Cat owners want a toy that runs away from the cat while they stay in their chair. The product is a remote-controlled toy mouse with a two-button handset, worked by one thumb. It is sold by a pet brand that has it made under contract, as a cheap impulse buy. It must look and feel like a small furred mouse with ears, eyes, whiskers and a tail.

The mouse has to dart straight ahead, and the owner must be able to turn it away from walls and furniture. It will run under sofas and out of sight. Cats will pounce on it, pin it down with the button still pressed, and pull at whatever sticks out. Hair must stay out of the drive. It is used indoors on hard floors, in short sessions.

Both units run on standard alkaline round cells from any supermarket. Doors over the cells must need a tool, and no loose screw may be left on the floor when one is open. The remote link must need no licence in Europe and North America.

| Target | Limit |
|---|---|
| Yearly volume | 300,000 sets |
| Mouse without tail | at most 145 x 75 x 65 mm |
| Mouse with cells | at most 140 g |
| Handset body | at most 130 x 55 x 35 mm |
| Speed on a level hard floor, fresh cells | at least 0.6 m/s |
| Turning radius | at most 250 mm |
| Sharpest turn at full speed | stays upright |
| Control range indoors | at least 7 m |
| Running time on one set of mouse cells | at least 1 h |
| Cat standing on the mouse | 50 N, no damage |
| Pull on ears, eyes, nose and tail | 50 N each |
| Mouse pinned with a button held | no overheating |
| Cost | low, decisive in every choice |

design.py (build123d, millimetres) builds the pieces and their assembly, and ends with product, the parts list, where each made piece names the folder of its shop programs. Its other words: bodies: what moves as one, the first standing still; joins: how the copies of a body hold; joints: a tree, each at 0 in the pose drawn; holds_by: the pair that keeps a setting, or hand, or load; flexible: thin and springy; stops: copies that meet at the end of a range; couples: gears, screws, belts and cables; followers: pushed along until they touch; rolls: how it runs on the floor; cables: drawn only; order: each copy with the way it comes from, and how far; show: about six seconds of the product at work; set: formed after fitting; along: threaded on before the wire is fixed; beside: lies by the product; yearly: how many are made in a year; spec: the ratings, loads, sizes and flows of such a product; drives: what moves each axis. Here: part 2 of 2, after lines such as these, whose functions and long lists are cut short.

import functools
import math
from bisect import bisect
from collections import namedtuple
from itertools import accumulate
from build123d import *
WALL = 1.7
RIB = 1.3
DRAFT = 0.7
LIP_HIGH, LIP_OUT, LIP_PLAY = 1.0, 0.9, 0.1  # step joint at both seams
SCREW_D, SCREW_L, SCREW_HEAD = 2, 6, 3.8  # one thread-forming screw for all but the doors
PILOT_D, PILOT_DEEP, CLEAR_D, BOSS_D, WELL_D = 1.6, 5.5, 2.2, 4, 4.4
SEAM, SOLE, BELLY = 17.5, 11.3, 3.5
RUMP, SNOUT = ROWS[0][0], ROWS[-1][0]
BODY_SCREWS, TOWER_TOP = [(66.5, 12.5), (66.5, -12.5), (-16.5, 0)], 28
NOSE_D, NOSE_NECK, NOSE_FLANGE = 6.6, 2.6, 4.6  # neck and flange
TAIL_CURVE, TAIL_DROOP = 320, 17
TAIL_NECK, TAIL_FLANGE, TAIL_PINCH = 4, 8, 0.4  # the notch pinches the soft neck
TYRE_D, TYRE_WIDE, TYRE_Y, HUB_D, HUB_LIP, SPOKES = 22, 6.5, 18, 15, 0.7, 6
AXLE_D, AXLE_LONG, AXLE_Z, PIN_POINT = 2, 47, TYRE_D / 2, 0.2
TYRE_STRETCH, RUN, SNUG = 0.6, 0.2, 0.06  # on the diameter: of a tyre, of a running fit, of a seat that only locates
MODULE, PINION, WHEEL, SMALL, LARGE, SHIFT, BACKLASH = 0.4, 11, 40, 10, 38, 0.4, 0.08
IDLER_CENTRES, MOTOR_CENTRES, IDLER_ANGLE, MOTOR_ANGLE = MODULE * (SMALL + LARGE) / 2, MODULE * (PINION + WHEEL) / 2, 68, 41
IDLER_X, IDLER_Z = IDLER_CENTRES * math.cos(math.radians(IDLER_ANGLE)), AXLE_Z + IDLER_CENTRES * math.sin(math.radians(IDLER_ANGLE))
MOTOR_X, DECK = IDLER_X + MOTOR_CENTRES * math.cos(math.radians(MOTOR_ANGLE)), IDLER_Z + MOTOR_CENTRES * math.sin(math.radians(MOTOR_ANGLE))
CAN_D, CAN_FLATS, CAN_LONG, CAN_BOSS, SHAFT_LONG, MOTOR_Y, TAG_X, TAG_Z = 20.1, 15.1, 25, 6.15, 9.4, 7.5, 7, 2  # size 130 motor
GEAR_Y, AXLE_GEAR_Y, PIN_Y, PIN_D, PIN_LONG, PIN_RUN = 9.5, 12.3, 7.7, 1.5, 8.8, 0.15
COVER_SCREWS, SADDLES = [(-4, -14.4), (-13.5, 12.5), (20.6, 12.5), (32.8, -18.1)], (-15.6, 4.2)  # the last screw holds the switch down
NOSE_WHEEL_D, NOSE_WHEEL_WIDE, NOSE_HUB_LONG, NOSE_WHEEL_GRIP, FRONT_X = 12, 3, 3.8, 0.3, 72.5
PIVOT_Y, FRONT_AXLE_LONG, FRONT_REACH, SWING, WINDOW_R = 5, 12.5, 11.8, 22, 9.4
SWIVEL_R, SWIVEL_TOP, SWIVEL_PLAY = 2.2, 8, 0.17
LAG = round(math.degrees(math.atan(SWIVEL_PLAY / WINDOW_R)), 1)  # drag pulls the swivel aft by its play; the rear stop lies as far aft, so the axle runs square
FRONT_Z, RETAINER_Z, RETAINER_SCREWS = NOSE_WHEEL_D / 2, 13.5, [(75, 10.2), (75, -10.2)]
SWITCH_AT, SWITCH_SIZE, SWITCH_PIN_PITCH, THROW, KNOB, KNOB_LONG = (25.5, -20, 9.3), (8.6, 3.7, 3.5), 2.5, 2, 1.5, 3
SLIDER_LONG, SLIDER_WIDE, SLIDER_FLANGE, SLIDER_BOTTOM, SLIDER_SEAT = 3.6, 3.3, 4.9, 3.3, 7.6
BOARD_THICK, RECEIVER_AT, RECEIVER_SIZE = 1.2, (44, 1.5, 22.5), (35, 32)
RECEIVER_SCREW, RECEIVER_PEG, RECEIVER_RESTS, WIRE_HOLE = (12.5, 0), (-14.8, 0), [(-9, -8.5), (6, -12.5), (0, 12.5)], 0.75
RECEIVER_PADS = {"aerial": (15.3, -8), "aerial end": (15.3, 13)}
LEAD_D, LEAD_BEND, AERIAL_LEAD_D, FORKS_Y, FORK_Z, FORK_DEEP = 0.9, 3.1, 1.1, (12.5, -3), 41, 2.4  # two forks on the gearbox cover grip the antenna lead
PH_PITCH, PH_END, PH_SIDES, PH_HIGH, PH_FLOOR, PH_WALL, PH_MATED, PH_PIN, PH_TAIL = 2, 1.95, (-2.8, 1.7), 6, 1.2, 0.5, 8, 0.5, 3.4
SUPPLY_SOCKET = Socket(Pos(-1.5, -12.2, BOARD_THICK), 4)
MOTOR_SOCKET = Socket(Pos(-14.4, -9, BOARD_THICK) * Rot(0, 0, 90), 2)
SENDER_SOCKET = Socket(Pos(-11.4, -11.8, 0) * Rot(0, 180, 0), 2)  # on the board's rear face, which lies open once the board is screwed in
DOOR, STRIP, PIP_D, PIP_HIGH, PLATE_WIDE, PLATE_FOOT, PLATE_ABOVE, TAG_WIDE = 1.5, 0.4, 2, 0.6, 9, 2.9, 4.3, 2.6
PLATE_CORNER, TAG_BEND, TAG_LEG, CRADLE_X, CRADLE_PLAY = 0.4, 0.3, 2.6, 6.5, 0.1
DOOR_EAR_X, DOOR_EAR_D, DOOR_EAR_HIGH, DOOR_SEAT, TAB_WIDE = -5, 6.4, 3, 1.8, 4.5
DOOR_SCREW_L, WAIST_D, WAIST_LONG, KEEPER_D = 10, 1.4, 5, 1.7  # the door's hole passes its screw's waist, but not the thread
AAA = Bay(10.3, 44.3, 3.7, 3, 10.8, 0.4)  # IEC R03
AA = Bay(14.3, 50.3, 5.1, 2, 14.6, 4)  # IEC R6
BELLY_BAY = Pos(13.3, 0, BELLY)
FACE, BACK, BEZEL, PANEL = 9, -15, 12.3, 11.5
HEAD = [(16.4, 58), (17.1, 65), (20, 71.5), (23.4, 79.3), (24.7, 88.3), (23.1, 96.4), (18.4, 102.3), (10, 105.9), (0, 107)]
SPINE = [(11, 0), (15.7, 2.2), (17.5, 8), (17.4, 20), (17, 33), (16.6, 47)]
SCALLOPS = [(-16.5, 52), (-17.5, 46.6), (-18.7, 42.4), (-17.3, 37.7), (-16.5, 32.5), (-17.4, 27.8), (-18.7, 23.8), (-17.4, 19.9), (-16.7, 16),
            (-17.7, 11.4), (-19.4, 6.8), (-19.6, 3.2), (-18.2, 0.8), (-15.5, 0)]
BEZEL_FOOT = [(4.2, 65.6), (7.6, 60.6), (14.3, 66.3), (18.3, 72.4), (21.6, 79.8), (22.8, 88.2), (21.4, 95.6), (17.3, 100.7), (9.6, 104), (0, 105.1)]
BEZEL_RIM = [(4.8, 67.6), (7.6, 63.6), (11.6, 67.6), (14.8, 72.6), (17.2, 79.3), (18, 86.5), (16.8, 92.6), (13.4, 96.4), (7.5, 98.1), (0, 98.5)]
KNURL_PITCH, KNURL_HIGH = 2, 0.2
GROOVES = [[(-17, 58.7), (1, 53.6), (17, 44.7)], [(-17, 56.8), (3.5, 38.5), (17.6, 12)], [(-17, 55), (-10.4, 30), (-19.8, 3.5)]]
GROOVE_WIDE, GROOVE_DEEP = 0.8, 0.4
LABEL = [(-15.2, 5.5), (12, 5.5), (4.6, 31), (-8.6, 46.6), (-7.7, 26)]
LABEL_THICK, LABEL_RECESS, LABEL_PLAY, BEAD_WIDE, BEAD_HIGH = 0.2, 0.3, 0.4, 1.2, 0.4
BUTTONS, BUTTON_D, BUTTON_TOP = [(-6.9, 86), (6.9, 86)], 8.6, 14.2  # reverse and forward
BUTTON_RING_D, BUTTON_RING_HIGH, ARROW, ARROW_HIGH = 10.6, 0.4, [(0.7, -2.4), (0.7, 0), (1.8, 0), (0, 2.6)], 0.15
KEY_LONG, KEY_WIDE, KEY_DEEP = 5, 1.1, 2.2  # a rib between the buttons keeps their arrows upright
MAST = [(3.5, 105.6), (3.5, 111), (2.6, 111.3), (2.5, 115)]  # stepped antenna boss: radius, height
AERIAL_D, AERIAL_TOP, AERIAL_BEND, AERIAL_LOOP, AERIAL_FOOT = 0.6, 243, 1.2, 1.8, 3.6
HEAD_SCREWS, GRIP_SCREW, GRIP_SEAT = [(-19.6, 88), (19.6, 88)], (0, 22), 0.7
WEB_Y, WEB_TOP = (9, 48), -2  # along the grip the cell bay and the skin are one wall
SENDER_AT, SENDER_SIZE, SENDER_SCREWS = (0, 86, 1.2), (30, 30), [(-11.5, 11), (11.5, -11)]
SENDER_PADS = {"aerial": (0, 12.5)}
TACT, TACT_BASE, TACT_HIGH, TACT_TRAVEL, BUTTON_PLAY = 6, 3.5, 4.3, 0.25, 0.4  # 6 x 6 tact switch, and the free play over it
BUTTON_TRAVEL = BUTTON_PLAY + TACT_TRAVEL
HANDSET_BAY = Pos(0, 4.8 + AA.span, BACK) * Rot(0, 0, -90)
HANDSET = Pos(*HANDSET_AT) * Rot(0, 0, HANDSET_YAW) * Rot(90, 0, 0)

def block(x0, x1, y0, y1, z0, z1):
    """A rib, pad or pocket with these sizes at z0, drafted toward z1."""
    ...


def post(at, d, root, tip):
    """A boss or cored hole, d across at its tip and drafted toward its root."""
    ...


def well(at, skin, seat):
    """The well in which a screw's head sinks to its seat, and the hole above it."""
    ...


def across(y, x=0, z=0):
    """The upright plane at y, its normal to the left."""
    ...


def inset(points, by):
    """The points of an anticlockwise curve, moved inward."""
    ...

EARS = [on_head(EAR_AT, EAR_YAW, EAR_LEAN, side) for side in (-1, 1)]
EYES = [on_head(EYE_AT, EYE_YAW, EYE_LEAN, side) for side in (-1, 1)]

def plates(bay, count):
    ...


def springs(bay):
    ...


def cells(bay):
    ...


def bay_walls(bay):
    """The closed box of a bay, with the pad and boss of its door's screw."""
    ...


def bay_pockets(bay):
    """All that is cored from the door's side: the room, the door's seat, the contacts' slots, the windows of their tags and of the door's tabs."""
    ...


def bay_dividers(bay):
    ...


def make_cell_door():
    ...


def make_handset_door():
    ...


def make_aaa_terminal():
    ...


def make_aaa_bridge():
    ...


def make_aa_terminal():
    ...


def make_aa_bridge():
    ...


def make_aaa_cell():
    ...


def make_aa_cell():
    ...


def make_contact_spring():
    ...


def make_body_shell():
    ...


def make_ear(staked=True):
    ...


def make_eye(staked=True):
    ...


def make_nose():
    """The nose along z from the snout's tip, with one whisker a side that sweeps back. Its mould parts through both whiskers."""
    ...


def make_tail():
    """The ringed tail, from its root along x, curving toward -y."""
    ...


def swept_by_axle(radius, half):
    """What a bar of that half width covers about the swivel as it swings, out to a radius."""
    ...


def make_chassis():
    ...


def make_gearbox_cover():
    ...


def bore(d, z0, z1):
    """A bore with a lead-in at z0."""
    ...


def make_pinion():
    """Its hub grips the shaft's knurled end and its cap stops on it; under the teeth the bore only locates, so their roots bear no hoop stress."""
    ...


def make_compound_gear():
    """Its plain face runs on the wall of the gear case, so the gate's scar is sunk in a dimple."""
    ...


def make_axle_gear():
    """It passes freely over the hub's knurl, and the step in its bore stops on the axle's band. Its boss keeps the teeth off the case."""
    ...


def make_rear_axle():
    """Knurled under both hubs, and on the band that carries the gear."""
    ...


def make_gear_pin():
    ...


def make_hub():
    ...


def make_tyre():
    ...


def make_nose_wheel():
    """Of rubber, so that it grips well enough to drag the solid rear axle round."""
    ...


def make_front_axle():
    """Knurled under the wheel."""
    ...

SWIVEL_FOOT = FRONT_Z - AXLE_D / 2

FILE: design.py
def swivel_fork():
    """The swivel's slot: open below, and blind behind the axle's end."""
    half, crown = (AXLE_D + RUN) / 2, FRONT_Z - RUN / 2 + 0.03
    with BuildPart() as part:
        with BuildSketch(Plane.XZ.offset(FRONT_REACH - FRONT_AXLE_LONG - 0.2)):
            with BuildLine():
                Polyline((-half, crown), (-half - 0.03, SWIVEL_FOOT - 1), (half + 0.03, SWIVEL_FOOT - 1), (half, crown))
                CenterArc((0, crown), half, 0, 180)
            make_face()
        extrude(amount=2 * SWIVEL_R)
    return part.part


def make_swivel():
    """It rides on the axle's end, and its pin's tip takes the weight on the pivot's own axis."""
    with BuildPart() as part:
        with BuildSketch(Plane.XY.offset(SWIVEL_FOOT)):
            Circle(SWIVEL_R)
            Rectangle(2 * SWIVEL_R, SWIVEL_R, align=(Align.CENTER, Align.MAX))
        extrude(amount=SWIVEL_TOP - SWIVEL_FOOT)
        add(post((0, 0), AXLE_D - 0.1, SWIVEL_TOP, RETAINER_Z - 0.03))
        chamfer(part.edges().group_by(Axis.Z)[-1], 0.4)
        add(swivel_fork(), mode=Mode.SUBTRACT)
    return part.part


def make_axle_retainer():
    with BuildPart() as part:
        with BuildSketch(Plane.XY.offset(RETAINER_Z)):
            with Locations((FRONT_X + 1.5, 0)):
                RectangleRounded(16, 16.4, 2.5)
            with Locations((RETAINER_SCREWS[0][0], 0)):
                SlotCenterToCenter(2 * RETAINER_SCREWS[0][1], 5.4, rotation=90)
        extrude(amount=WALL)
        add(post((FRONT_X, PIVOT_Y), BOSS_D + 0.6, RETAINER_Z, SWIVEL_TOP + 0.3))  # socket of the swivel
        add(bore(AXLE_D + RUN - 0.05, SWIVEL_TOP + 0.3, RETAINER_Z).moved(Pos(FRONT_X, PIVOT_Y)), mode=Mode.SUBTRACT)
        with BuildSketch(Plane.XY.offset(RETAINER_Z)):  # pad under which the free end rolls from stop to stop
            add(swept_by_axle(FRONT_REACH, AXLE_D / 2 - 0.15))
            with Locations((FRONT_X, PIVOT_Y)):
                Circle(WINDOW_R + 0.2, mode=Mode.SUBTRACT)
        extrude(amount=FRONT_Z + AXLE_D / 2 + 0.03 - RETAINER_Z, taper=DRAFT)
        with Locations(*[(x, y, RETAINER_Z + WALL) for x, y in RETAINER_SCREWS]):
            Hole(CLEAR_D / 2, WALL)
    return part.part


SLIDER_NECK = SLIDER_SEAT + RUN - SWITCH_AT[2]


def make_slider():
    """The red cap, hanging from the face of its switch; its flange keeps it in the chassis."""
    with BuildPart() as part:
        with BuildSketch(Plane.XY.offset(SLIDER_NECK)):
            Rectangle(SLIDER_LONG, SLIDER_FLANGE)
        extrude(amount=-SLIDER_NECK - RUN)
        add(block(-SLIDER_LONG / 2, SLIDER_LONG / 2, -SLIDER_WIDE / 2, SLIDER_WIDE / 2, SLIDER_NECK, SLIDER_BOTTOM - SWITCH_AT[2]))
        fillet(part.edges().group_by(Axis.Z)[0], 0.6)
        with BuildSketch():
            Rectangle(KNOB - 0.03, KNOB - 0.03)
        extrude(amount=-KNOB_LONG, mode=Mode.SUBTRACT)
    return part.part


def socket_pins(socket, z=0):
    """The pins of a socket from the first on, at a height above its foot, in its board's frame."""
    return [(socket.place * Pos((k - (socket.ways - 1) / 2) * PH_PITCH, 0, z)).position for k in range(socket.ways)]


def circuit_board(size, holes, wire_holes):
    with BuildPart() as part:
        with BuildSketch():
            RectangleRounded(*size, 1)
            with Locations(*holes):
                Circle(CLEAR_D / 2, mode=Mode.SUBTRACT)
            with Locations(*[tuple(at)[:2] for at in wire_holes]):
                Circle(WIRE_HOLE / 2, mode=Mode.SUBTRACT)
        extrude(amount=BOARD_THICK)
    return part.part


def make_receiver():
    return circuit_board(RECEIVER_SIZE, [RECEIVER_SCREW, RECEIVER_PEG], [*RECEIVER_PADS.values(), *socket_pins(SUPPLY_SOCKET), *socket_pins(MOTOR_SOCKET)])


def make_transmitter():
    return circuit_board(SENDER_SIZE, SENDER_SCREWS, [*SENDER_PADS.values(), *socket_pins(SENDER_SOCKET)])


# Handset

def handset_line(by, z):
    """The handset's outline, moved inward and laid at height z."""
    points = [*SPINE, *HEAD, *[(-x, y) for x, y in HEAD[-2::-1]], *SCALLOPS]
    steps = [0, *accumulate(math.dist(a, b) for a, b in zip(points, points[1:]))]
    moved = inset([(x, y, z) for x, y in [(0, 0), *points, (0, 0)]], by)[1:-1]
    moved[0], moved[-1] = Vector(points[0][0], by, z), Vector(points[-1][0], by, z)
    return Wire([Edge.make_spline(moved, [(1, 0, 0), (1, 0, 0)], parameters=steps, scale=False), Edge.make_line(moved[-1], moved[0])])


def handset_half(top, wall=0, edge=0):
    """One solid half from the seam to its face, a wall inside the skin, with a rounded edge."""
    way = math.copysign(1, top)
    top -= way * wall
    draft = abs(top) * math.tan(math.radians(DRAFT))
    with BuildPart() as part:
        add(Solid.make_loft([handset_line(wall, 0), handset_line(wall + draft, top - way * edge)], ruled=True))
        if edge:
            turns = [math.radians(a) for a in (0, 27, 54, 80)]
            add(Solid.make_loft([handset_line(draft + edge * (1 - math.cos(t)), top - way * edge * (1 - math.sin(t) / math.sin(turns[-1]))) for t in turns]))
    return part.part


def shield(half, by, z):
    """The outline of the raised head, with a notch at its lower end, moved inward and laid at height z."""
    (nx, ny), (fx, fy), *arc = half
    points = [(fx, fy), *arc, *[(-x, y) for x, y in arc[-2::-1]], (-fx, fy)]
    moved = inset([(x, y, z) for x, y in points], by)
    moved[0], moved[-1] = Vector(fx + 0.2 * by, fy + 1.6 * by, z), Vector(-fx - 0.2 * by, fy + 1.6 * by, z)
    notch = [moved[-1], Vector(-nx - by / 2, ny + by, z), Vector(nx + by / 2, ny + by, z), moved[0]]
    steps = [0, *accumulate(math.dist(a, b) for a, b in zip(BEZEL_RIM[1:] + BEZEL_RIM[-2:0:-1], BEZEL_RIM[2:] + BEZEL_RIM[-2:0:-1]))]
    return Wire([Edge.make_spline(moved, parameters=steps), *[Edge.make_line(a, b) for a, b in zip(notch, notch[1:])]])


def bezel(wall=0):
    return Solid.make_loft([shield(BEZEL_FOOT, wall, FACE - wall * 1.05 - 0.05), shield(BEZEL_RIM, wall * 0.3, BEZEL - wall * (BEZEL - PANEL + WALL) / WALL)], ruled=True)


def mast(keep):
    """One half of the stepped antenna boss."""
    with BuildPart() as part:
        with BuildSketch():
            Polygon((0, MAST[0][1]), *MAST, (0, MAST[-1][1] + 0.1), align=None)
        revolve(axis=Axis.Y)
        split(bisect_by=Plane.XY, keep=keep)
    return part.part


def aerial_way():
    return Solid.make_cylinder(AERIAL_D / 2 + 0.1, 14, across(MAST[0][1] - 3))


def label_outline(by=0):
    with BuildSketch() as outline:
        with BuildLine():
            foot, corner, bulge, apex, hollow = LABEL
            Line(foot, corner)
            ThreePointArc(corner, bulge, apex)
            ThreePointArc(apex, hollow, foot)
        make_face()
        fillet(outline.vertices().sort_by(Axis.X)[-1], 3)
        fillet([v for v in outline.vertices() if v.X < 0], 0.5)
        if by:
            offset(amount=by)
    return outline.sketch


def knurl_places():
    """The diamonds of the button panel's texture."""
    field = Face(shield(BEZEL_RIM, 1.2, 0))
    grid = [(i * KNURL_PITCH / 2, BUTTONS[0][1] + j * KNURL_PITCH / 2) for i in range(-17, 18) for j in range(-22, 13) if (i + j) % 2 == 0]
    return [p for p in grid if min(math.dist(p, b) for b in BUTTONS) > BUTTON_RING_D / 2 + 0.1 and field.is_inside(p)]


def make_handset_front():
    bx, by, bz = SENDER_AT
    screws = [(at, 0, FACE) for at in HEAD_SCREWS] + [(GRIP_SCREW, BACK + AA.roof + RIB, FACE)] + [((bx + x, by + y), bz + BOARD_THICK, PANEL) for x, y in SENDER_SCREWS]
    with BuildPart() as bosses:
        add([post(at, BOSS_D, BEZEL, z) for at, z, _ in screws])
        add(handset_half(FACE, WALL / 2) + bezel(WALL / 2), mode=Mode.INTERSECT)
        add([post(at, PILOT_D - 0.1, z - 0.1, skin - WALL + 0.2) for at, z, skin in screws], mode=Mode.SUBTRACT)
    with BuildPart() as part:
        add(handset_half(FACE, edge=1.7))
        add(bezel())
        add(mast(Keep.TOP))
        add(handset_half(FACE, WALL), mode=Mode.SUBTRACT)
        add(bezel(WALL), mode=Mode.SUBTRACT)
        extrude(Face(handset_line(LIP_OUT - LIP_PLAY, 0)), amount=LIP_HIGH + LIP_PLAY, dir=(0, 0, 1), mode=Mode.SUBTRACT)
        add(aerial_way(), mode=Mode.SUBTRACT)
        add(bosses.part)
        add(Solid.make_loft([shield(BEZEL_RIM, 1.1, PANEL), shield(BEZEL_RIM, 0.6, BEZEL + 0.1)], ruled=True), mode=Mode.SUBTRACT)  # button panel
        add([post(at, BUTTON_RING_D, PANEL, PANEL + BUTTON_RING_HIGH) for at in BUTTONS])
        with Locations(*[(x, y, PANEL + BUTTON_RING_HIGH) for x, y in BUTTONS]):
            Hole(BUTTON_D / 2 + 0.15, WALL + BUTTON_RING_HIGH + 0.1)
        add(block(-KEY_WIDE / 2, KEY_WIDE / 2, by - KEY_LONG / 2, by + KEY_LONG / 2, PANEL - WALL, PANEL - WALL - KEY_DEEP))
        with BuildSketch(Plane.XY.offset(FACE)):  # style lines across the grip
            for line in GROOVES:
                SlotArc(Edge.make_three_point_arc(*line), GROOVE_WIDE)
        extrude(amount=-GROOVE_DEEP, mode=Mode.SUBTRACT)
        extrude(label_outline(LABEL_PLAY + BEAD_WIDE).moved(Pos(0, 0, FACE)), amount=BEAD_HIGH)  # bead round the label's recess
        extrude(label_outline(LABEL_PLAY).moved(Pos(0, 0, FACE + BEAD_HIGH)), amount=-BEAD_HIGH - LABEL_RECESS, mode=Mode.SUBTRACT)
        with BuildSketch(Plane.XY.offset(PANEL)):
            with Locations(*knurl_places()):
                Rectangle(KNURL_PITCH * 0.58, KNURL_PITCH * 0.58, rotation=45)
        extrude(amount=KNURL_HIGH, taper=55)
    return part.part


def handset_pockets():
    """All that is cored from the back: cell bay and screw wells."""
    return [HANDSET_BAY * pocket for pocket in bay_pockets(AA)] + [hole for at in HEAD_SCREWS for hole in well(at, BACK - 1, -RIB)]


def grip_screw_way():
    return [post(GRIP_SCREW, SCREW_HEAD + 0.4, BACK, GRIP_SEAT), post(GRIP_SCREW, CLEAR_D, GRIP_SEAT - 0.1, BACK + AA.roof + RIB)]


def make_handset_back():
    with BuildPart() as inside:
        add([HANDSET_BAY * wall for wall in bay_walls(AA)])
        add([block(side * AA.half, side * (AA.half + 3 * RIB), *WEB_Y, BACK + 0.5, WEB_TOP) for side in (1, -1)])
        add([post(at, WELL_D + 2 * RIB - 0.2, BACK + 0.5, 0) for at in HEAD_SCREWS])
        add(handset_half(BACK, WALL / 2) + Solid.extrude(Face(handset_line(WALL, 0)), (0, 0, FACE)), mode=Mode.INTERSECT)
    with BuildPart() as part:
        add(handset_half(BACK, edge=1.1))
        add(mast(Keep.BOTTOM))
        add(handset_half(BACK, WALL), mode=Mode.SUBTRACT)
        add(inside.part)
        extrude(Face(handset_line(LIP_OUT, 0), [handset_line(WALL, 0)]), amount=LIP_HIGH, dir=(0, 0, 1))
        add([aerial_way(), block(-1, 1, MAST[0][1] - 3, MAST[0][1] + 2, 0, 2)], mode=Mode.SUBTRACT)
        add(handset_pockets(), mode=Mode.SUBTRACT)
        add([HANDSET_BAY * rib for rib in bay_dividers(AA)])
        add(post(GRIP_SCREW, SCREW_HEAD + 0.2, BACK + AA.roof + 0.2, GRIP_SEAT))
        add(grip_screw_way(), mode=Mode.SUBTRACT)
    return part.part


TACT_Z = SENDER_AT[2] + BOARD_THICK
BUTTON_STEM, BUTTON_FLANGE = TACT_Z + TACT_HIGH + BUTTON_PLAY, PANEL - WALL - 0.03


def make_button():
    r, low = BUTTON_D / 2, BUTTON_FLANGE - 1
    with BuildPart() as part:
        with BuildSketch(Plane.XZ) as section:
            Polygon((0, BUTTON_STEM), (1.1, BUTTON_STEM), (1.2, BUTTON_TOP - 1.5), (r - 1.3, BUTTON_TOP - 1.5), (r - 1.2, low), (r + 0.8, low), (r + 0.8, BUTTON_FLANGE), (r, BUTTON_FLANGE),
                    (r - 0.06, BUTTON_TOP - 0.2), (0, BUTTON_TOP), align=None)
            fillet(section.vertices().group_by(Axis.Y)[-2], 0.9)
        revolve(axis=Axis.Z)
        with BuildSketch(Plane.XY.offset(low)):  # two lugs, one of which runs along the key
            Rectangle(2 * BUTTONS[1][0] - KEY_WIDE - 2 * RUN, KEY_LONG)
            Circle(r, mode=Mode.SUBTRACT)
        extrude(amount=BUTTON_FLANGE - low)
        with BuildSketch(Plane.XY.offset(BUTTON_TOP + ARROW_HIGH)):
            Polygon(*ARROW, *[(-x, y) for x, y in ARROW[-2::-1]], align=None)
        extrude(amount=-0.5)
    return part.part


def make_label():
    """A self-adhesive film; its print is left off."""
    with BuildPart() as part:
        extrude(label_outline(), amount=LABEL_THICK)
    return part.part


AERIAL_Y, AERIAL_WRAP = SENDER_AT[1] + SENDER_PADS["aerial"][1], 285


def make_antenna():
    with BuildPart() as part:
        with BuildLine() as path:
            FilletPolyline((0, AERIAL_Y, AERIAL_FOOT), (0, AERIAL_Y, 0), (0, AERIAL_TOP, 0), radius=AERIAL_BEND)
            CenterArc((-AERIAL_LOOP, AERIAL_TOP), AERIAL_LOOP, 0, AERIAL_WRAP)
        with BuildSketch(Plane((0, AERIAL_Y, AERIAL_FOOT))):
            Circle(AERIAL_D / 2)
        sweep(path=path.line)
    return part.part


# Bought parts

def make_motor():
    """The can of a size 130 motor, its front face at z = 0, with two solder tags on the end cap."""
    with BuildPart() as part:
        with BuildSketch():
            Circle(CAN_D / 2)
            Rectangle(CAN_D, CAN_FLATS, mode=Mode.INTERSECT)
        extrude(amount=-CAN_LONG)
        for d, z, long in ((CAN_BOSS, 0, 1.7), (10, -CAN_LONG, -2.3)):
            with BuildSketch(Plane.XY.offset(z)):
                Circle(d / 2)
            extrude(amount=long)
        with BuildSketch(Plane.XY.offset(-CAN_LONG)):
            with Locations((-TAG_X, -TAG_Z), (TAG_X, -TAG_Z)):
                Rectangle(1.6, 0.3)
        extrude(amount=-3)
        with Locations((0, 0, 1.7)):
            Hole(AXLE_D / 2 + 0.02, CAN_LONG + 2.1)
    return part.part


def make_motor_rotor():
    with BuildPart() as part:
        with BuildSketch(Plane.XY.offset(-CAN_LONG - 0.35)):
            Circle(AXLE_D / 2)
        extrude(amount=CAN_LONG + 0.35 + SHAFT_LONG)
    return part.part


def make_capacitor():
    """A ceramic disc whose leads come down on the motor's tags."""
    with BuildPart() as part:
        with BuildSketch():
            with Locations((0, -7.6)):
                Circle(2.2)
        extrude(amount=0.9, both=True)
        for side in (1, -1):
            with BuildLine() as lead:
                FilletPolyline((side * TAG_X, -TAG_Z - 0.15), (side * TAG_X, -7), (side * 1.2, -7), radius=2)
            with BuildSketch(Plane((side * TAG_X, -TAG_Z - 0.15), z_dir=(0, 1, 0))):
                Circle(0.25)
            sweep(path=lead.line)
    return part.part


def make_switch():
    """A slide switch with its knob down and its three pins up."""
    long, wide, high = SWITCH_SIZE
    with BuildPart() as part:
        with BuildSketch():
            Rectangle(long, wide)
        extrude(amount=high)
        with BuildSketch(Plane.XY.offset(high)):
            with GridLocations(SWITCH_PIN_PITCH, 0, 3, 1):
                Rectangle(0.4, 0.7)
        extrude(amount=3)
        with BuildSketch():
            Rectangle(KNOB + THROW + 0.04, KNOB + 0.06)
        extrude(amount=2, mode=Mode.SUBTRACT)
    return part.part


def make_switch_knob():
    with BuildPart() as part:
        with BuildSketch(Plane.XY.offset(-KNOB_LONG)):
            Rectangle(KNOB, KNOB)
        extrude(amount=KNOB_LONG + 1.98)
    return part.part


def make_tact_switch():
    with BuildPart() as part:
        with BuildSketch():
            Rectangle(TACT, TACT)
        extrude(amount=TACT_BASE)
        with Locations((0, 0, TACT_BASE)):
            Hole(1.77, 1.5 + TACT_TRAVEL)
        with BuildSketch():  # four legs for the board's pads
            with GridLocations(7.4, 4.5, 2, 2):
                Rectangle(1.6, 0.7)
        extrude(amount=0.3)
    return part.part


def make_tact_plunger():
    with BuildPart() as part:
        with BuildSketch(Plane.XY.offset(TACT_BASE - 1.5)):
            Circle(1.75)
        extrude(amount=TACT_HIGH - TACT_BASE + 1.5)
    return part.part


def pan_screw(shank):
    """A cross-recessed pan head on a shank, given from its tip up."""
    with BuildPart() as part:
        with BuildSketch(Plane.XZ):
            Polygon(*shank, (SCREW_HEAD / 2, 0), (SCREW_HEAD / 2, 0.96), (1.3, 1.66), (0, 1.66), align=None)
        revolve(axis=Axis.Z)
        with BuildSketch(Plane.XY.offset(0.8)):  # cross recess
            Rectangle(2, 0.45)
            Rectangle(0.45, 2)
        extrude(amount=1, mode=Mode.SUBTRACT)
    return part.part


def make_screw():
    return pan_screw([(0, -SCREW_L), (0.2, -SCREW_L), (SCREW_D / 2, 1.6 - SCREW_L), (SCREW_D / 2, 0)])


def make_door_screw():
    """Blunt and waisted. It is driven once through the door's narrow hole and then stays in it; undone, its last turn lifts the door."""
    r, waist = SCREW_D / 2, WAIST_D / 2
    return pan_screw([(0, -DOOR_SCREW_L), (waist, -DOOR_SCREW_L), (r, 0.5 - DOOR_SCREW_L), (r, -WAIST_LONG), (waist, -WAIST_LONG), (waist, 0)])


def plug_section(ways, inset=0):
    """The outline of a JST PH socket; a wall further in, that of its plug, with the key that fits one way only."""
    long = (ways - 1) * PH_PITCH + 2 * PH_END
    with BuildSketch() as section:
        with Locations((0, sum(PH_SIDES) / 2)):
            Rectangle(long - 2 * inset, PH_SIDES[1] - PH_SIDES[0] - 2 * inset)
        with Locations((0, PH_SIDES[1] / 2)):
            Rectangle(long - 2 * PH_END - 1, PH_SIDES[1])
    return section.sketch


def plug_pins(ways):
    with BuildPart() as part:
        with BuildSketch(Plane.XY.offset(-PH_TAIL)):
            with GridLocations(PH_PITCH, 0, ways, 1):
                Circle(PH_PIN / 2)
        extrude(amount=PH_TAIL + PH_HIGH - 1)
    return part.part


def socket(ways):
    with BuildPart() as part:
        extrude(plug_section(ways), amount=PH_HIGH)
        extrude(plug_section(ways, PH_WALL).moved(Pos(0, 0, PH_FLOOR)), amount=PH_HIGH, mode=Mode.SUBTRACT)
        add(plug_pins(ways))
    return part.part


def plug(ways):
    with BuildPart() as part:
        extrude(plug_section(ways, PH_WALL).moved(Pos(0, 0, PH_FLOOR)), amount=PH_MATED - PH_FLOOR)
        extrude(plug_section(ways).moved(Pos(0, 0, PH_MATED)), amount=-1.2)  # ledge for the fingers
        add(plug_pins(ways), mode=Mode.SUBTRACT)
    return part.part


def make_socket():
    return socket(MOTOR_SOCKET.ways)


def make_plug():
    return plug(MOTOR_SOCKET.ways)


def make_supply_socket():
    return socket(SUPPLY_SOCKET.ways)


def make_supply_plug():
    return plug(SUPPLY_SOCKET.ways)


# Places

def on_shaft(x, y, z, angle=0):
    """A place on a cross shaft, its z to the left and its x at that angle above forward."""
    return Location(across(y, x, z)) * Rot(0, 0, -angle)


def meshing(tooth, line, small, large):
    """The angle of a small gear's tooth that meshes, along the line of centres, with a large gear that has a tooth at that angle."""
    return line + 180 + 180 / small - (tooth - line) * large / small


IDLER_TOOTH = meshing(IDLER_ANGLE, IDLER_ANGLE, SMALL, LARGE)
MOUSE = Rot(0, 0, -90)
MOTOR = on_shaft(MOTOR_X, MOTOR_Y, DECK)
WHEELS = [Pos(0, side * TYRE_Y, AXLE_Z) * Rot(-90 * side, 0, 0) for side in (-1, 1)]
SLIDER = Pos(*SWITCH_AT) * Pos(THROW / 2, 0, 0)
UPWARD = Rot(180, 0, 0)
DOOR_SCREW = Pos(DOOR_EAR_X, 0, DOOR_SEAT) * UPWARD
RECEIVER, SENDER = Pos(*RECEIVER_AT), Pos(*SENDER_AT)

TWO_WAY = [MOUSE * RECEIVER * MOTOR_SOCKET.place, HANDSET * SENDER * SENDER_SOCKET.place]

if __name__ == "__main__":
    screw, spring, ear, eye, hub, tyre = make_screw(), make_contact_spring(), make_ear(), make_eye(), make_hub(), make_tyre()
    aaa_terminal, aaa_bridge, aaa_cell, aa_terminal, aa_cell = make_aaa_terminal(), make_aaa_bridge(), make_aaa_cell(), make_aa_terminal(), make_aa_cell()
    button, tact_switch, tact_plunger = make_button(), make_tact_switch(), make_tact_plunger()
    door_screw, two_way_socket, two_way_plug = make_door_screw(), make_socket(), make_plug()
    assembly = Compound(children=[
        MOUSE * make_chassis(),  # Chassis-1
        MOUSE * make_body_shell(),  # Body shell-1
        *[MOUSE * place * ear for place in EARS],  # Ear
        *[MOUSE * place * eye for place in EYES],  # Eye
        MOUSE * Location(Plane((SNOUT + 0.05, 0, SEAM + NOSE_NECK / 2), x_dir=(0, 1, 0), z_dir=(1, 0, 0))) * make_nose(),  # Nose-1
        MOUSE * Pos(RUMP - 0.05, 0, SEAM + TAIL_NECK / 2) * Rot(0, 0, 180) * Rot(TAIL_DROOP, 0, 0) * make_tail(),  # Tail-1
        MOUSE * make_gearbox_cover(),  # Gearbox cover-1
        MOUSE * MOTOR * make_motor(),  # Motor-1
        MOUSE * MOTOR * make_motor_rotor(),  # Motor rotor-1
        MOUSE * MOTOR * Pos(0, 0, -CAN_LONG - 1.2) * make_capacitor(),  # Capacitor-1
        MOUSE * on_shaft(MOTOR_X, GEAR_Y, DECK, meshing(IDLER_TOOTH, MOTOR_ANGLE, PINION, WHEEL)) * make_pinion(),  # Pinion-1
        MOUSE * on_shaft(IDLER_X, GEAR_Y, IDLER_Z, IDLER_TOOTH) * make_compound_gear(),  # Compound gear-1
        MOUSE * on_shaft(IDLER_X, PIN_Y, IDLER_Z) * make_gear_pin(),  # Gear pin-1
        MOUSE * on_shaft(0, AXLE_GEAR_Y, AXLE_Z, IDLER_ANGLE) * make_axle_gear(),  # Axle gear-1
        MOUSE * on_shaft(0, -AXLE_LONG / 2, AXLE_Z) * make_rear_axle(),  # Rear axle-1
        *[MOUSE * place * hub for place in WHEELS],  # Hub
        *[MOUSE * place * tyre for place in WHEELS],  # Tyre
        MOUSE * Pos(FRONT_X, PIVOT_Y) * make_swivel(),  # Swivel-1
        MOUSE * on_shaft(FRONT_X, PIVOT_Y - FRONT_REACH, FRONT_Z) * make_front_axle(),  # Front axle-1
        MOUSE * on_shaft(FRONT_X, 0, FRONT_Z) * make_nose_wheel(),  # Nose wheel-1
        MOUSE * make_axle_retainer(),  # Axle retainer-1
        MOUSE * Pos(*SWITCH_AT) * make_switch(),  # Switch-1
        MOUSE * SLIDER * make_switch_knob(),  # Switch knob-1
        MOUSE * SLIDER * make_slider(),  # Slider-1
        MOUSE * RECEIVER * make_receiver(),  # Receiver-1
        MOUSE * RECEIVER * SUPPLY_SOCKET.place * make_supply_socket(),  # Supply socket-1
        MOUSE * RECEIVER * SUPPLY_SOCKET.place * make_supply_plug(),  # Supply plug-1
        *[place * two_way_socket for place in TWO_WAY],  # Socket
        *[place * two_way_plug for place in TWO_WAY],  # Plug
        MOUSE * BELLY_BAY * make_cell_door(),  # Cell door-1
        *[MOUSE * BELLY_BAY * place * aaa_terminal for place in plates(AAA, 1)],  # AAA terminal
        *[MOUSE * BELLY_BAY * place * aaa_bridge for place in plates(AAA, 2)],  # AAA bridge
        *[MOUSE * BELLY_BAY * place * spring for place in springs(AAA)],  # Contact spring
        *[MOUSE * BELLY_BAY * place * aaa_cell for place in cells(AAA)],  # AAA cell
        *[MOUSE * Pos(*at, DECK + WALL) * screw for at in COVER_SCREWS],  # Screw
        *[MOUSE * Pos(*at, RETAINER_Z + WALL) * screw for at in RETAINER_SCREWS],  # Screw
        MOUSE * RECEIVER * Pos(*RECEIVER_SCREW, BOARD_THICK) * screw,  # Screw-7
        *[MOUSE * Pos(*at, TOWER_TOP - RIB) * UPWARD * screw for at in BODY_SCREWS],  # Screw
        MOUSE * BELLY_BAY * DOOR_SCREW * door_screw,  # Door screw-1
        HANDSET * make_handset_front(),  # Handset front-1
        HANDSET * make_handset_back(),  # Handset back-1
        HANDSET * HANDSET_BAY * make_handset_door(),  # Handset door-1
        HANDSET * Pos(0, 0, FACE - LABEL_RECESS) * make_label(),  # Label-1
        HANDSET * SENDER * make_transmitter(),  # Transmitter-1
        HANDSET * make_antenna(),  # Antenna-1
        *[HANDSET * Pos(*at) * Rot(0, 0, turn) * button for at, turn in zip(BUTTONS, (180, 0))],  # Button
        *[HANDSET * Pos(*at, TACT_Z) * tact_switch for at in BUTTONS],  # Tact switch
        *[HANDSET * Pos(*at, TACT_Z) * tact_plunger for at in BUTTONS],  # Tact plunger
        *[HANDSET * HANDSET_BAY * place * aa_terminal for place in plates(AA, 1)],  # AA terminal
        HANDSET * HANDSET_BAY * plates(AA, 2)[0] * make_aa_bridge(),  # AA bridge-1
        *[HANDSET * HANDSET_BAY * place * spring for place in springs(AA)],  # Contact spring
        *[HANDSET * HANDSET_BAY * place * aa_cell for place in cells(AA)],  # AA cell
        *[HANDSET * SENDER * Pos(*at) * UPWARD * screw for at in SENDER_SCREWS],  # Screw
        *[HANDSET * Pos(*at, -RIB) * UPWARD * screw for at in HEAD_SCREWS],  # Screw
        HANDSET * Pos(*GRIP_SCREW, GRIP_SEAT) * UPWARD * screw,  # Screw-15
        HANDSET * HANDSET_BAY * DOOR_SCREW * door_screw,  # Door screw-2
    ])


def point(place, *at):
    return [round(v, 6) for v in (place * Pos(*at)).position]


def way(place, *toward):
    return [round(v, 6) for v in (place * Pos(*toward)).position - place.position]


def copies(name, first, last):
    return [f"{name}-{k}" for k in range(first, last + 1)]


def put(names, toward, travel):
    return {"put": [names] if isinstance(names, str) else names, "from": toward, "travel": travel}


def lead(colour, place, start, leaving, between, end, arriving, d=LEAD_D):
    """An insulated wire, of 28 AWG if no other size is given: soldered on a tag, crimped in a plug."""
    points = [start, *between, end]
    ways = [leaving, *[list((Vector(b) - Vector(a)).normalized()) for a, b in zip(points, points[2:])], arriving]
    return {"d": d, "finish": f"{colour} plastic", "through": [["chassis", point(place, *p), way(place, *w)] for p, w in zip(points, ways)]}


def receiver_pad(name):
    return point(RECEIVER, *RECEIVER_PADS[name], BOARD_THICK)


def plug_mouths(board, socket):
    return [point(board, *at) for at in socket_pins(socket, PH_MATED)]


def terminal_tags(place, bay):
    """Where the leads lie on the bent tags of the plus and the minus terminal."""
    return [point(place * plate, 0, bay.crease + TAG_BEND + STRIP + LEAD_D / 2, TAG_LEG) for plate in plates(bay, 1)]


def supply_lead(colour, start, leaving, between, pin):
    """It runs under the receiver, rises at its right edge and turns down into the supply plug."""
    x, y, z = plug_mouths(RECEIVER, SUPPLY_SOCKET)[pin]
    bow = [(x, y - LEAD_BEND * (1 + math.cos(turn)), z + LEAD_BEND * math.sin(turn)) for turn in map(math.radians, (0, 45, 90, 135))]
    return lead(colour, MOUSE, start, leaving, [*between, *[(x, y - 2 * LEAD_BEND, z - down) for down in (6, 2.5)], *bow], (x, y, z), DOWN)


def handset_lead(colour, tag, loop, pin):
    """A loop of slack lies in the head, so that the halves can lie side by side while it is plugged in."""
    x, y, z = plug_mouths(SENDER, SENDER_SOCKET)[pin]
    return lead(colour, HANDSET, tag, [0, 1, 0], [(tag[0], 64, 2.6), (tag[0], 69, -2.5), *loop, (x, y + 11, z - 4), (x, y + 4, z - 4), (x, y + 1.2, z - 2.8)], (x, y, z), UP)


def door_step(name, place, bay):
    """The door is hooked in by its tabs and swung shut."""
    hinge = {"at": point(place, bay.span + RIB + 0.25, 0, WALL), "axis": way(place, 0, 1, 0), "angle": -20}
    return {"put": [name], "turn": hinge, "path": [way(place, -3, 0, -1.1), way(place, 0, 0, -15)]}


def contact_steps(place, bay, plate_names, spring_numbers):
    """Each spring is soldered on its plate; then the plates are pushed into their slots and their tags bent over."""
    steps = []
    for plate, number, seat in zip(plate_names, spring_numbers, springs(bay)):
        steps += [{"group": f"contact {number}", "steps": [{"put": [plate]}, put(f"Contact spring-{number}", way(place * seat, 0, 0, 1), 5)]},
                  put(f"@contact {number}", way(place, 0, 0, -1), 25)]
    return steps


UP, DOWN, AHEAD, LEFT, RIGHT = [0, 0, 1], [0, 0, -1], way(MOUSE, 1, 0, 0), way(MOUSE, 0, 1, 0), way(MOUSE, 0, -1, 0)
FORE, AFT = way(HANDSET, 0, 0, 1), way(HANDSET, 0, 0, -1)
AAA_SPRING_SEATS, AA_SPRING_SEATS = ["AAA bridge-2", "AAA bridge-1", "AAA terminal-2"], ["AA bridge-1", "AA terminal-2"]
PIN_TOP, TAG_Y = SWITCH_AT[2] + SWITCH_SIZE[2] + 3, MOTOR_Y - CAN_LONG - 2.4
MOTOR_NAME = "brushed DC motor size 130 with knurled shaft, 4.5 V 0.4 A, 1.1 A at stall"
SWITCH_NAME, TACT_NAME = "slide switch SS-12D00G3, 50 V 0.5 A, with detent", "tact switch PTS645, 6 x 6 x 4.3, 1.6 N"
COMMANDS = [(1, "reverse"), (2, "forward")]
AAA_TAGS, AA_TAGS, MOTOR_MOUTHS = terminal_tags(BELLY_BAY, AAA), terminal_tags(HANDSET_BAY, AA), plug_mouths(RECEIVER, MOTOR_SOCKET)
BLACK, RED = "#1b1b1f plastic", "#d5222a plastic"

product = {
    "name": "Radio-controlled mouse with two-button handset",
    "yearly": 300000,
    "pieces": {
        "Chassis": {"folder": "chassis", "material": "ABS", "finish": BLACK},
        "Body shell": {"folder": "body_shell", "material": "ABS", "finish": "#626065 flock"},  # nylon pile on tinted glue; seats, notches and rim are masked
        "Ear": {"folder": "ear", "material": "PVC", "finish": BLACK, "set": True},
        "Eye": {"folder": "eye", "material": "ABS", "finish": BLACK, "set": True},
        "Nose": {"folder": "nose", "material": "TPU", "finish": BLACK},  # Shore 55 D, so that the whiskers stand and the flange can't fold; shoulder and neck are glued
        "Tail": {"folder": "tail", "material": "TPU", "finish": "#2c2b2e plastic"},
        "Gearbox cover": {"folder": "gearbox_cover", "material": "ABS", "finish": BLACK},
        "Pinion": {"folder": "pinion", "material": "acetal (POM)", "finish": "white plastic"},
        "Compound gear": {"folder": "compound_gear", "material": "PA6", "finish": "white plastic"},
        "Axle gear": {"folder": "axle_gear", "material": "acetal (POM)", "finish": "white plastic"},
        "Gear pin": {"folder": "gear_pin", "material": "cold-heading steel C10C", "finish": "nickel"},
        "Rear axle": {"folder": "rear_axle", "material": "cold-heading steel C10C", "finish": "nickel"},
        "Hub": {"folder": "hub", "material": "ABS", "finish": "#d2d2da paint"},
        "Tyre": {"folder": "tyre", "material": "rubber NR", "finish": "black rubber"},
        "Swivel": {"folder": "swivel", "material": "acetal (POM)", "finish": BLACK},
        "Front axle": {"folder": "front_axle", "material": "cold-heading steel C10C", "finish": "nickel"},
        "Nose wheel": {"folder": "nose_wheel", "material": "rubber NR", "finish": "black rubber"},
        "Axle retainer": {"folder": "axle_retainer", "material": "ABS", "finish": BLACK},
        "Slider": {"folder": "slider", "material": "ABS", "finish": RED},
        "Receiver": {"folder": "receiver", "material": "FR4", "finish": "green plastic"},
        "Cell door": {"folder": "cell_door", "material": "ABS", "finish": BLACK},
        "AAA terminal": {"folder": "aaa_terminal", "material": "steel DC01", "finish": "nickel", "set": True},
        "AAA bridge": {"folder": "aaa_bridge", "material": "steel DC01", "finish": "nickel", "set": True},
        "Contact spring": {"folder": "contact_spring", "material": "spring steel", "finish": "nickel"},
        "Handset front": {"folder": "handset_front", "material": "ABS", "finish": BLACK},
        "Handset back": {"folder": "handset_back", "material": "ABS", "finish": BLACK},
        "Handset door": {"folder": "handset_door", "material": "ABS", "finish": BLACK},
        "Label": {"folder": "label", "material": "PET", "finish": "#d8402a plastic"},
        "Transmitter": {"folder": "transmitter", "material": "FR4", "finish": "green plastic"},
        "Antenna": {"folder": "antenna", "material": "spring steel", "finish": "nickel", "flexible": True},
        "Button": {"folder": "button", "material": "ABS", "finish": RED},
        "AA terminal": {"folder": "aa_terminal", "material": "steel DC01", "finish": "nickel", "set": True},
        "AA bridge": {"folder": "aa_bridge", "material": "steel DC01", "finish": "nickel", "set": True},
        "Motor": {"bought": MOTOR_NAME, "material": "steel", "finish": "zinc steel", "grams": 15.2},
        "Motor rotor": {"bought": MOTOR_NAME, "material": "steel", "finish": "steel", "grams": 0.8},
        "Capacitor": {"bought": "ceramic disc capacitor 100 nF 50 V", "material": "ceramic", "finish": "#c8802c plastic", "grams": 0.1},
        "Switch": {"bought": SWITCH_NAME, "material": "steel", "finish": "nickel", "grams": 0.4},
        "Switch knob": {"bought": SWITCH_NAME, "material": "PA6", "finish": BLACK, "grams": 0.05},
        "Tact switch": {"bought": TACT_NAME, "material": "PA6", "finish": BLACK, "grams": 0.2},
        "Tact plunger": {"bought": TACT_NAME, "material": "PA6", "finish": BLACK, "grams": 0.03},
        "Supply socket": {"bought": "socket JST B4B-PH-K-S, 4 ways, 2 A", "material": "PA6", "finish": "white plastic", "grams": 0.2},
        "Supply plug": {"bought": "plug JST PHR-4, 4 ways, 2 A", "material": "PA6", "finish": "white plastic", "grams": 0.2},
        "Socket": {"bought": "socket JST B2B-PH-K-S, 2 ways, 2 A", "material": "PA6", "finish": "white plastic", "grams": 0.1},
        "Plug": {"bought": "plug JST PHR-2, 2 ways, 2 A", "material": "PA6", "finish": "white plastic", "grams": 0.1},
        "AAA cell": {"bought": "CELL AAA", "grams": 11.5},
        "AA cell": {"bought": "CELL AA", "grams": 23},
        "Screw": {"bought": f"TAPPING {SCREW_D}x{SCREW_L}"},
        "Door screw": {"bought": f"captive pan-head tapping screw {SCREW_D} x {DOOR_SCREW_L} with waisted shank", "material": "steel", "finish": "zinc steel", "grams": 0.3,
                       "threads": [{"male": True, "d": SCREW_D, "pitch": -0.9, "from": [0, 0, -WAIST_LONG], "to": [0, 0, -DOOR_SCREW_L]}]},
    },
    "bodies": {
        "chassis": ["Chassis-1"],
        "rear axle": ["Rear axle-1", "Axle gear-1", "Hub-1", "Hub-2", "Tyre-1", "Tyre-2"],
        "compound gear": ["Compound gear-1"],
        "rotor": ["Motor rotor-1", "Pinion-1"],
        "swivel": ["Swivel-1"],
        "nose wheel": ["Front axle-1", "Nose wheel-1"],
        "slider": ["Slider-1", "Switch knob-1"],
        **{f"{name} button": [f"Button-{k}"] for k, name in COMMANDS},
        **{f"{name} plunger": [f"Tact plunger-{k}"] for k, name in COMMANDS},
    },
    "joins": [
        *[[f"{name}-{k}", "Body shell-1", "stake"] for name in ("Ear", "Eye") for k in (1, 2)],
        ["Pinion-1", "Motor rotor-1", "press"], ["Axle gear-1", "Rear axle-1", "press"], ["Slider-1", "Switch knob-1", "press"],
        *[[f"Hub-{k}", "Rear axle-1", "press"] for k in (1, 2)], ["Nose wheel-1", "Front axle-1", "press"],
        *[[f"Tyre-{k}", f"Hub-{k}", "press"] for k in (1, 2)],  # stretched on
        *[[f"Contact spring-{k}", plate, "solder"] for k, plate in enumerate(AAA_SPRING_SEATS + AA_SPRING_SEATS, 1)],
        *[[f"AAA {name}-{k}", "Chassis-1", "stake"] for name in ("terminal", "bridge") for k in (1, 2)],
        *[[name, "Handset back-1", "stake"] for name in ("AA terminal-1", "AA terminal-2", "AA bridge-1")],
        *[[name, "Transmitter-1", "solder"] for name in ("Tact switch-1", "Tact switch-2", "Antenna-1", "Socket-2")],
        *[[name, "Receiver-1", "solder"] for name in ("Supply socket-1", "Socket-1")],
        ["Supply plug-1", "Supply socket-1", "press"], *[[f"Plug-{k}", f"Socket-{k}", "press"] for k in (1, 2)],
        ["Capacitor-1", "Motor-1", "solder"], ["Label-1", "Handset front-1", "glue"], ["Nose-1", "Body shell-1", "glue"],
    ],
    "joints": [
        {"name": "rear axle", "type": "hinge", "on": "chassis", "moves": "rear axle", "at": point(MOUSE, 0, 0, AXLE_Z), "axis": LEFT},
        {"name": "compound gear", "type": "hinge", "on": "chassis", "moves": "compound gear", "at": point(MOUSE, IDLER_X, GEAR_Y, IDLER_Z), "axis": LEFT},
        {"name": "motor", "type": "hinge", "on": "chassis", "moves": "rotor", "at": point(MOUSE, MOTOR_X, MOTOR_Y, DECK), "axis": LEFT},
        # Friction on the pad rolls the turning axle's free end to the rear stop going forward, and to the front stop in reverse.
        {"name": "swing", "type": "hinge", "on": "chassis", "moves": "swivel", "at": point(MOUSE, FRONT_X, PIVOT_Y, RETAINER_Z - 2), "axis": UP, "range": [-LAG, SWING], "holds_by": "load"},
        {"name": "nose wheel", "type": "hinge", "on": "swivel", "moves": "nose wheel", "at": point(MOUSE, FRONT_X, PIVOT_Y - 1, FRONT_Z), "axis": LEFT},
        {"name": "power", "type": "slide", "on": "chassis", "moves": "slider", "at": point(MOUSE * SLIDER, 0, 0, 0), "axis": AHEAD, "range": [-THROW, 0], "holds_by": ["Switch knob-1", "Switch-1"]},
        *[{"name": name, "type": "slide", "on": "chassis", "moves": f"{name} button", "at": point(HANDSET, *BUTTONS[k - 1], PANEL), "axis": AFT, "range": [0, BUTTON_TRAVEL],
           "holds_by": "hand"} for k, name in COMMANDS],
        *[{"name": f"{name} switch", "type": "slide", "on": "chassis", "moves": f"{name} plunger", "at": point(HANDSET, *BUTTONS[k - 1], TACT_Z + TACT_BASE), "axis": AFT,
           "range": [0, TACT_TRAVEL]} for k, name in COMMANDS],
    ],
    "followers": [{"joint": f"{name} switch", "between": [f"Tact plunger-{k}", f"Button-{k}"], "toward": -1} for k, name in COMMANDS],  # each switch's own dome returns it
    "stops": [
        *[{"joint": "swing", "at": at, "between": ["Front axle-1", "Chassis-1"]} for at in (-LAG, SWING)],
        *[{"joint": "power", "at": at, "between": ["Switch knob-1", "Switch-1"]} for at in (-THROW, 0)],
        *[{"joint": name, "at": 0, "between": [f"Button-{k}", "Handset front-1"]} for k, name in COMMANDS],
        *[{"joint": name, "at": BUTTON_TRAVEL, "between": [f"Button-{k}", f"Tact plunger-{k}"]} for k, name in COMMANDS],
        *[{"joint": f"{name} switch", "at": TACT_TRAVEL, "between": [f"Tact plunger-{k}", f"Tact switch-{k}"]} for k, name in COMMANDS],
    ],
    "couples": [
        {"follows": "compound gear", "drive": "rear axle", "ratio": -LARGE / SMALL, "between": ["Compound gear-1", "Axle gear-1"]},
        {"follows": "motor", "drive": "compound gear", "ratio": -WHEEL / PINION, "between": ["Pinion-1", "Compound gear-1"]},
    ],
    # At the 0.3 A that the fuse holds the motor gives 0.56 mN m at 9,000 rpm, at the circuit's stall current 1.8 mN m; times 13.8, at 0.9 a stage: 0.75 m/s and 0.56 N at the tyres.
    # Backing on a radius of 180 asks 0.32 g at that speed and 0.69 g at the motor's no-load speed; the mouse tips at 0.71 g.
    "drives": [{"joint": "rear axle", "by": ["Motor-1", "Motor rotor-1"], "rated": 0.0062, "peak": 0.02, "speed": 3900, "brake": False}],
    "rolls": {"along": AHEAD, "wheels": [["rear axle", "Tyre-1"], ["nose wheel", "Nose wheel-1"]], "driven_by": "rear axle"},
    "beside": [*[f"{name}-1" for name in ("Handset front", "Handset back", "Handset door", "Label", "Transmitter", "Antenna", "AA bridge")],
               *[f"{name}-{k}" for name in ("Button", "Tact switch", "Tact plunger", "AA terminal", "AA cell") for k in (1, 2)], *copies("Contact spring", 4, 5), *copies("Screw", 11, 15),
               "Door screw-2", "Socket-2", "Plug-2"],
    # Mouse rail: three AAA cells, 4.5 V, by a red and a black lead to the supply plug; 0.15 to 0.3 A running, 0.8 A at stall, 1.5 A for an instant on reversing.
    # On the receiver follow a resettable fuse (holds 0.3 A, trips by 0.6 A, so it ends a stall), a MOSFET against reversed cells, and a 4 A MOSFET that switches the rail.
    # The slide switch is the stop: by the two green leads it grounds that MOSFET's gate, and carries 0.5 mA. There is no brake, encoder or sensor.
    # Motor: the receiver's 4 A MOSFET bridge, by the yellow and the blue lead and a two-way plug.
    # The white lead, solid 24 AWG, is the antenna: it comes soldered to the board, its open end on a dead pad, and is pressed into the cover's forks.
    # Handset rail: two AA cells, 3 V, 30 mA while a button is held, by a red and a black lead and a two-way plug to the transmitter, which has its own fuse and MOSFET.
    "cables": [
        supply_lead("red", AAA_TAGS[0], [1, 0, 0], [(24, -11.4, 18), (32.5, -12.4, 18), (37.6, -15.4, 20.8)], 0),
        supply_lead("green", (*SWITCH_AT[:2], PIN_TOP), [0, 0.5, 0.8], [(27, -16.3, 19), (32.5, -13.6, 19.4), (37, -13.2, 19.9), (40.6, -15.2, 21.2)], 1),
        supply_lead("green", (SWITCH_AT[0] + SWITCH_PIN_PITCH, SWITCH_AT[1], PIN_TOP), [0, 0.6, 0.8], [(29.2, -16.4, 18.2), (33, -14.8, 18.2), (41, -16.6, 18.8)], 2),
        supply_lead("black", AAA_TAGS[1], [-1, 0, 0], [(52, 8.5, 18.2), (46.5, -2, 18.4), (45.5, -14, 19)], 3),
        lead("yellow", MOUSE, (MOTOR_X - TAG_X, TAG_Y, DECK + TAG_Z + 0.15), UP, [(5.5, -19.2, 35.3), (15, -12, 39), (26, -7, 37.5)], MOTOR_MOUTHS[1], DOWN),
        lead("blue", MOUSE, (MOTOR_X + TAG_X + 0.8, TAG_Y, DECK + TAG_Z + 0.3), [0.6, 0, 0.8], [(23.5, -17.5, 34), (27.5, -11.5, 36.5)], MOTOR_MOUTHS[0], DOWN),
        lead("white", MOUSE, receiver_pad("aerial end"), UP, [(55, 14, 30), (38, FORKS_Y[0], 38), *[(x, FORKS_Y[0], FORK_Z) for x in (MOTOR_X + 8, MOTOR_X, -2)], (-10, sum(FORKS_Y) / 2, FORK_Z),
                                                          *[(x, FORKS_Y[1], FORK_Z) for x in (-2, MOTOR_X, MOTOR_X + 8)], (40, FORKS_Y[1], 40), (55, -5, 32)],
             receiver_pad("aerial"), DOWN, AERIAL_LEAD_D),
        handset_lead("red", AA_TAGS[0], [(-1, 76, -8), (5, 87, -10.5), (-3, 95, -10.8)], 0),
        handset_lead("black", AA_TAGS[1], [(7.5, 77, -8), (7, 90, -10.5), (-4, 97.5, -10.8)], 1),
    ],
    "order": [
        {"put": ["Chassis-1"]},
        put("AAA terminal-1", DOWN, 25),
        *contact_steps(MOUSE * BELLY_BAY, AAA, AAA_SPRING_SEATS, (1, 2, 3)),
        {"group": "switch", "steps": [{"put": ["Switch-1", "Switch knob-1"]}, put("Slider-1", DOWN, 6)]},
        put("@switch", UP, 30),
        {"group": "right wheel", "steps": [{"put": ["Hub-1"]}, put("Tyre-1", LEFT, 10)]},
        {"group": "left wheel", "steps": [{"put": ["Hub-2"]}, put("Tyre-2", RIGHT, 10)]},
        {"group": "axle", "steps": [{"put": ["Rear axle-1"]}, put("Axle gear-1", LEFT, 18), put("@right wheel", RIGHT, 10), put("@left wheel", LEFT, 10)]},
        put("@axle", UP, 32),
        {"group": "idler", "steps": [{"put": ["Compound gear-1"]}, put("Gear pin-1", LEFT, 10)]},
        {"group": "motor", "steps": [{"put": ["Motor-1", "Motor rotor-1"]}, put("Pinion-1", LEFT, 10), put("Capacitor-1", UP, 10)]},
        {"group": "train", "steps": [{"put": ["@idler"]}, put("@motor", way(MOUSE * on_shaft(0, 0, 0, MOTOR_ANGLE), 1, 0, 0), 15)]},
        put("@train", UP, 22),
        put("Gearbox cover-1", UP, 28),
        put(copies("Screw", 1, 4), UP, 15),
        {"group": "front", "steps": [{"put": ["Front axle-1"]}, put("Nose wheel-1", RIGHT, 12)]},
        put("@front", UP, 30),
        put("Swivel-1", UP, 28),
        put("Axle retainer-1", UP, 25),
        put(copies("Screw", 5, 6), UP, 22),
        {"group": "receiver", "steps": [{"put": ["Receiver-1"]}, put(["Supply socket-1", "Socket-1"], UP, 8)]},
        put("@receiver", UP, 16),
        put("Screw-7", UP, 12),
        put(["Supply plug-1", "Plug-1"], UP, 20),
        {"group": "shell", "steps": [{"put": ["Body shell-1"]}, *[put(f"{name}-{k}", way(MOUSE * place, 0, 0, 1), 10) for name, places in (("Eye", EYES), ("Ear", EARS)) for k, place in enumerate(places, 1)],
                                     put("Tail-1", DOWN, 12), put("Nose-1", DOWN, 12)]},
        put("@shell", UP, 35),
        put(copies("Screw", 8, 10), DOWN, 35),
        put(copies("AAA cell", 1, 3), DOWN, 18),
        door_step("Cell door-1", MOUSE * BELLY_BAY, AAA),
        put("Door screw-1", DOWN, 14),
        {"group": "board", "steps": [{"put": ["Transmitter-1"]}, *[put([f"Tact switch-{k}", f"Tact plunger-{k}"], FORE, 8) for k in (1, 2)], put(["Antenna-1", "Socket-2"], AFT, 8)]},
        {"group": "back", "steps": [{"put": ["Handset back-1"]}, put("AA terminal-1", AFT, 25), *contact_steps(HANDSET * HANDSET_BAY, AA, AA_SPRING_SEATS, (4, 5))]},
        {"group": "handset", "steps": [
            {"put": ["Handset front-1"]}, put(copies("Button", 1, 2), AFT, 18), put("@board", AFT, 12), put(copies("Screw", 11, 12), AFT, 12), put("Plug-2", AFT, 12),
            put("@back", AFT, 12), put(copies("Screw", 13, 15), AFT, 25), put("AA cell-1", AFT, 20), put("AA cell-2", AFT, 20),
            door_step("Handset door-1", HANDSET * HANDSET_BAY, AA), put("Door screw-2", AFT, 14), put("Label-1", FORE, 6)]},
        put("@handset", UP, 70),
    ],
    "show": [
        {"move": {"power": -THROW}, "seconds": 0.2}, {"move": {"power": 0}, "seconds": 0.3},
        {"move": {"forward": BUTTON_TRAVEL}, "seconds": 0.2}, {"move": {"rear axle": 720}, "seconds": 2}, {"move": {"forward": 0}, "seconds": 0.2},
        {"move": {"reverse": BUTTON_TRAVEL}, "seconds": 0.2}, {"move": {"rear axle": 660, "swing": SWING}, "seconds": 0.4}, {"move": {"rear axle": -60}, "seconds": 1.8},
        {"move": {"reverse": 0, "forward": BUTTON_TRAVEL}, "seconds": 0.2}, {"move": {"rear axle": 0, "swing": 0}, "seconds": 0.4}, {"move": {"forward": 0}, "seconds": 0.2},
    ],
    "spec": {"grams": 120},
}
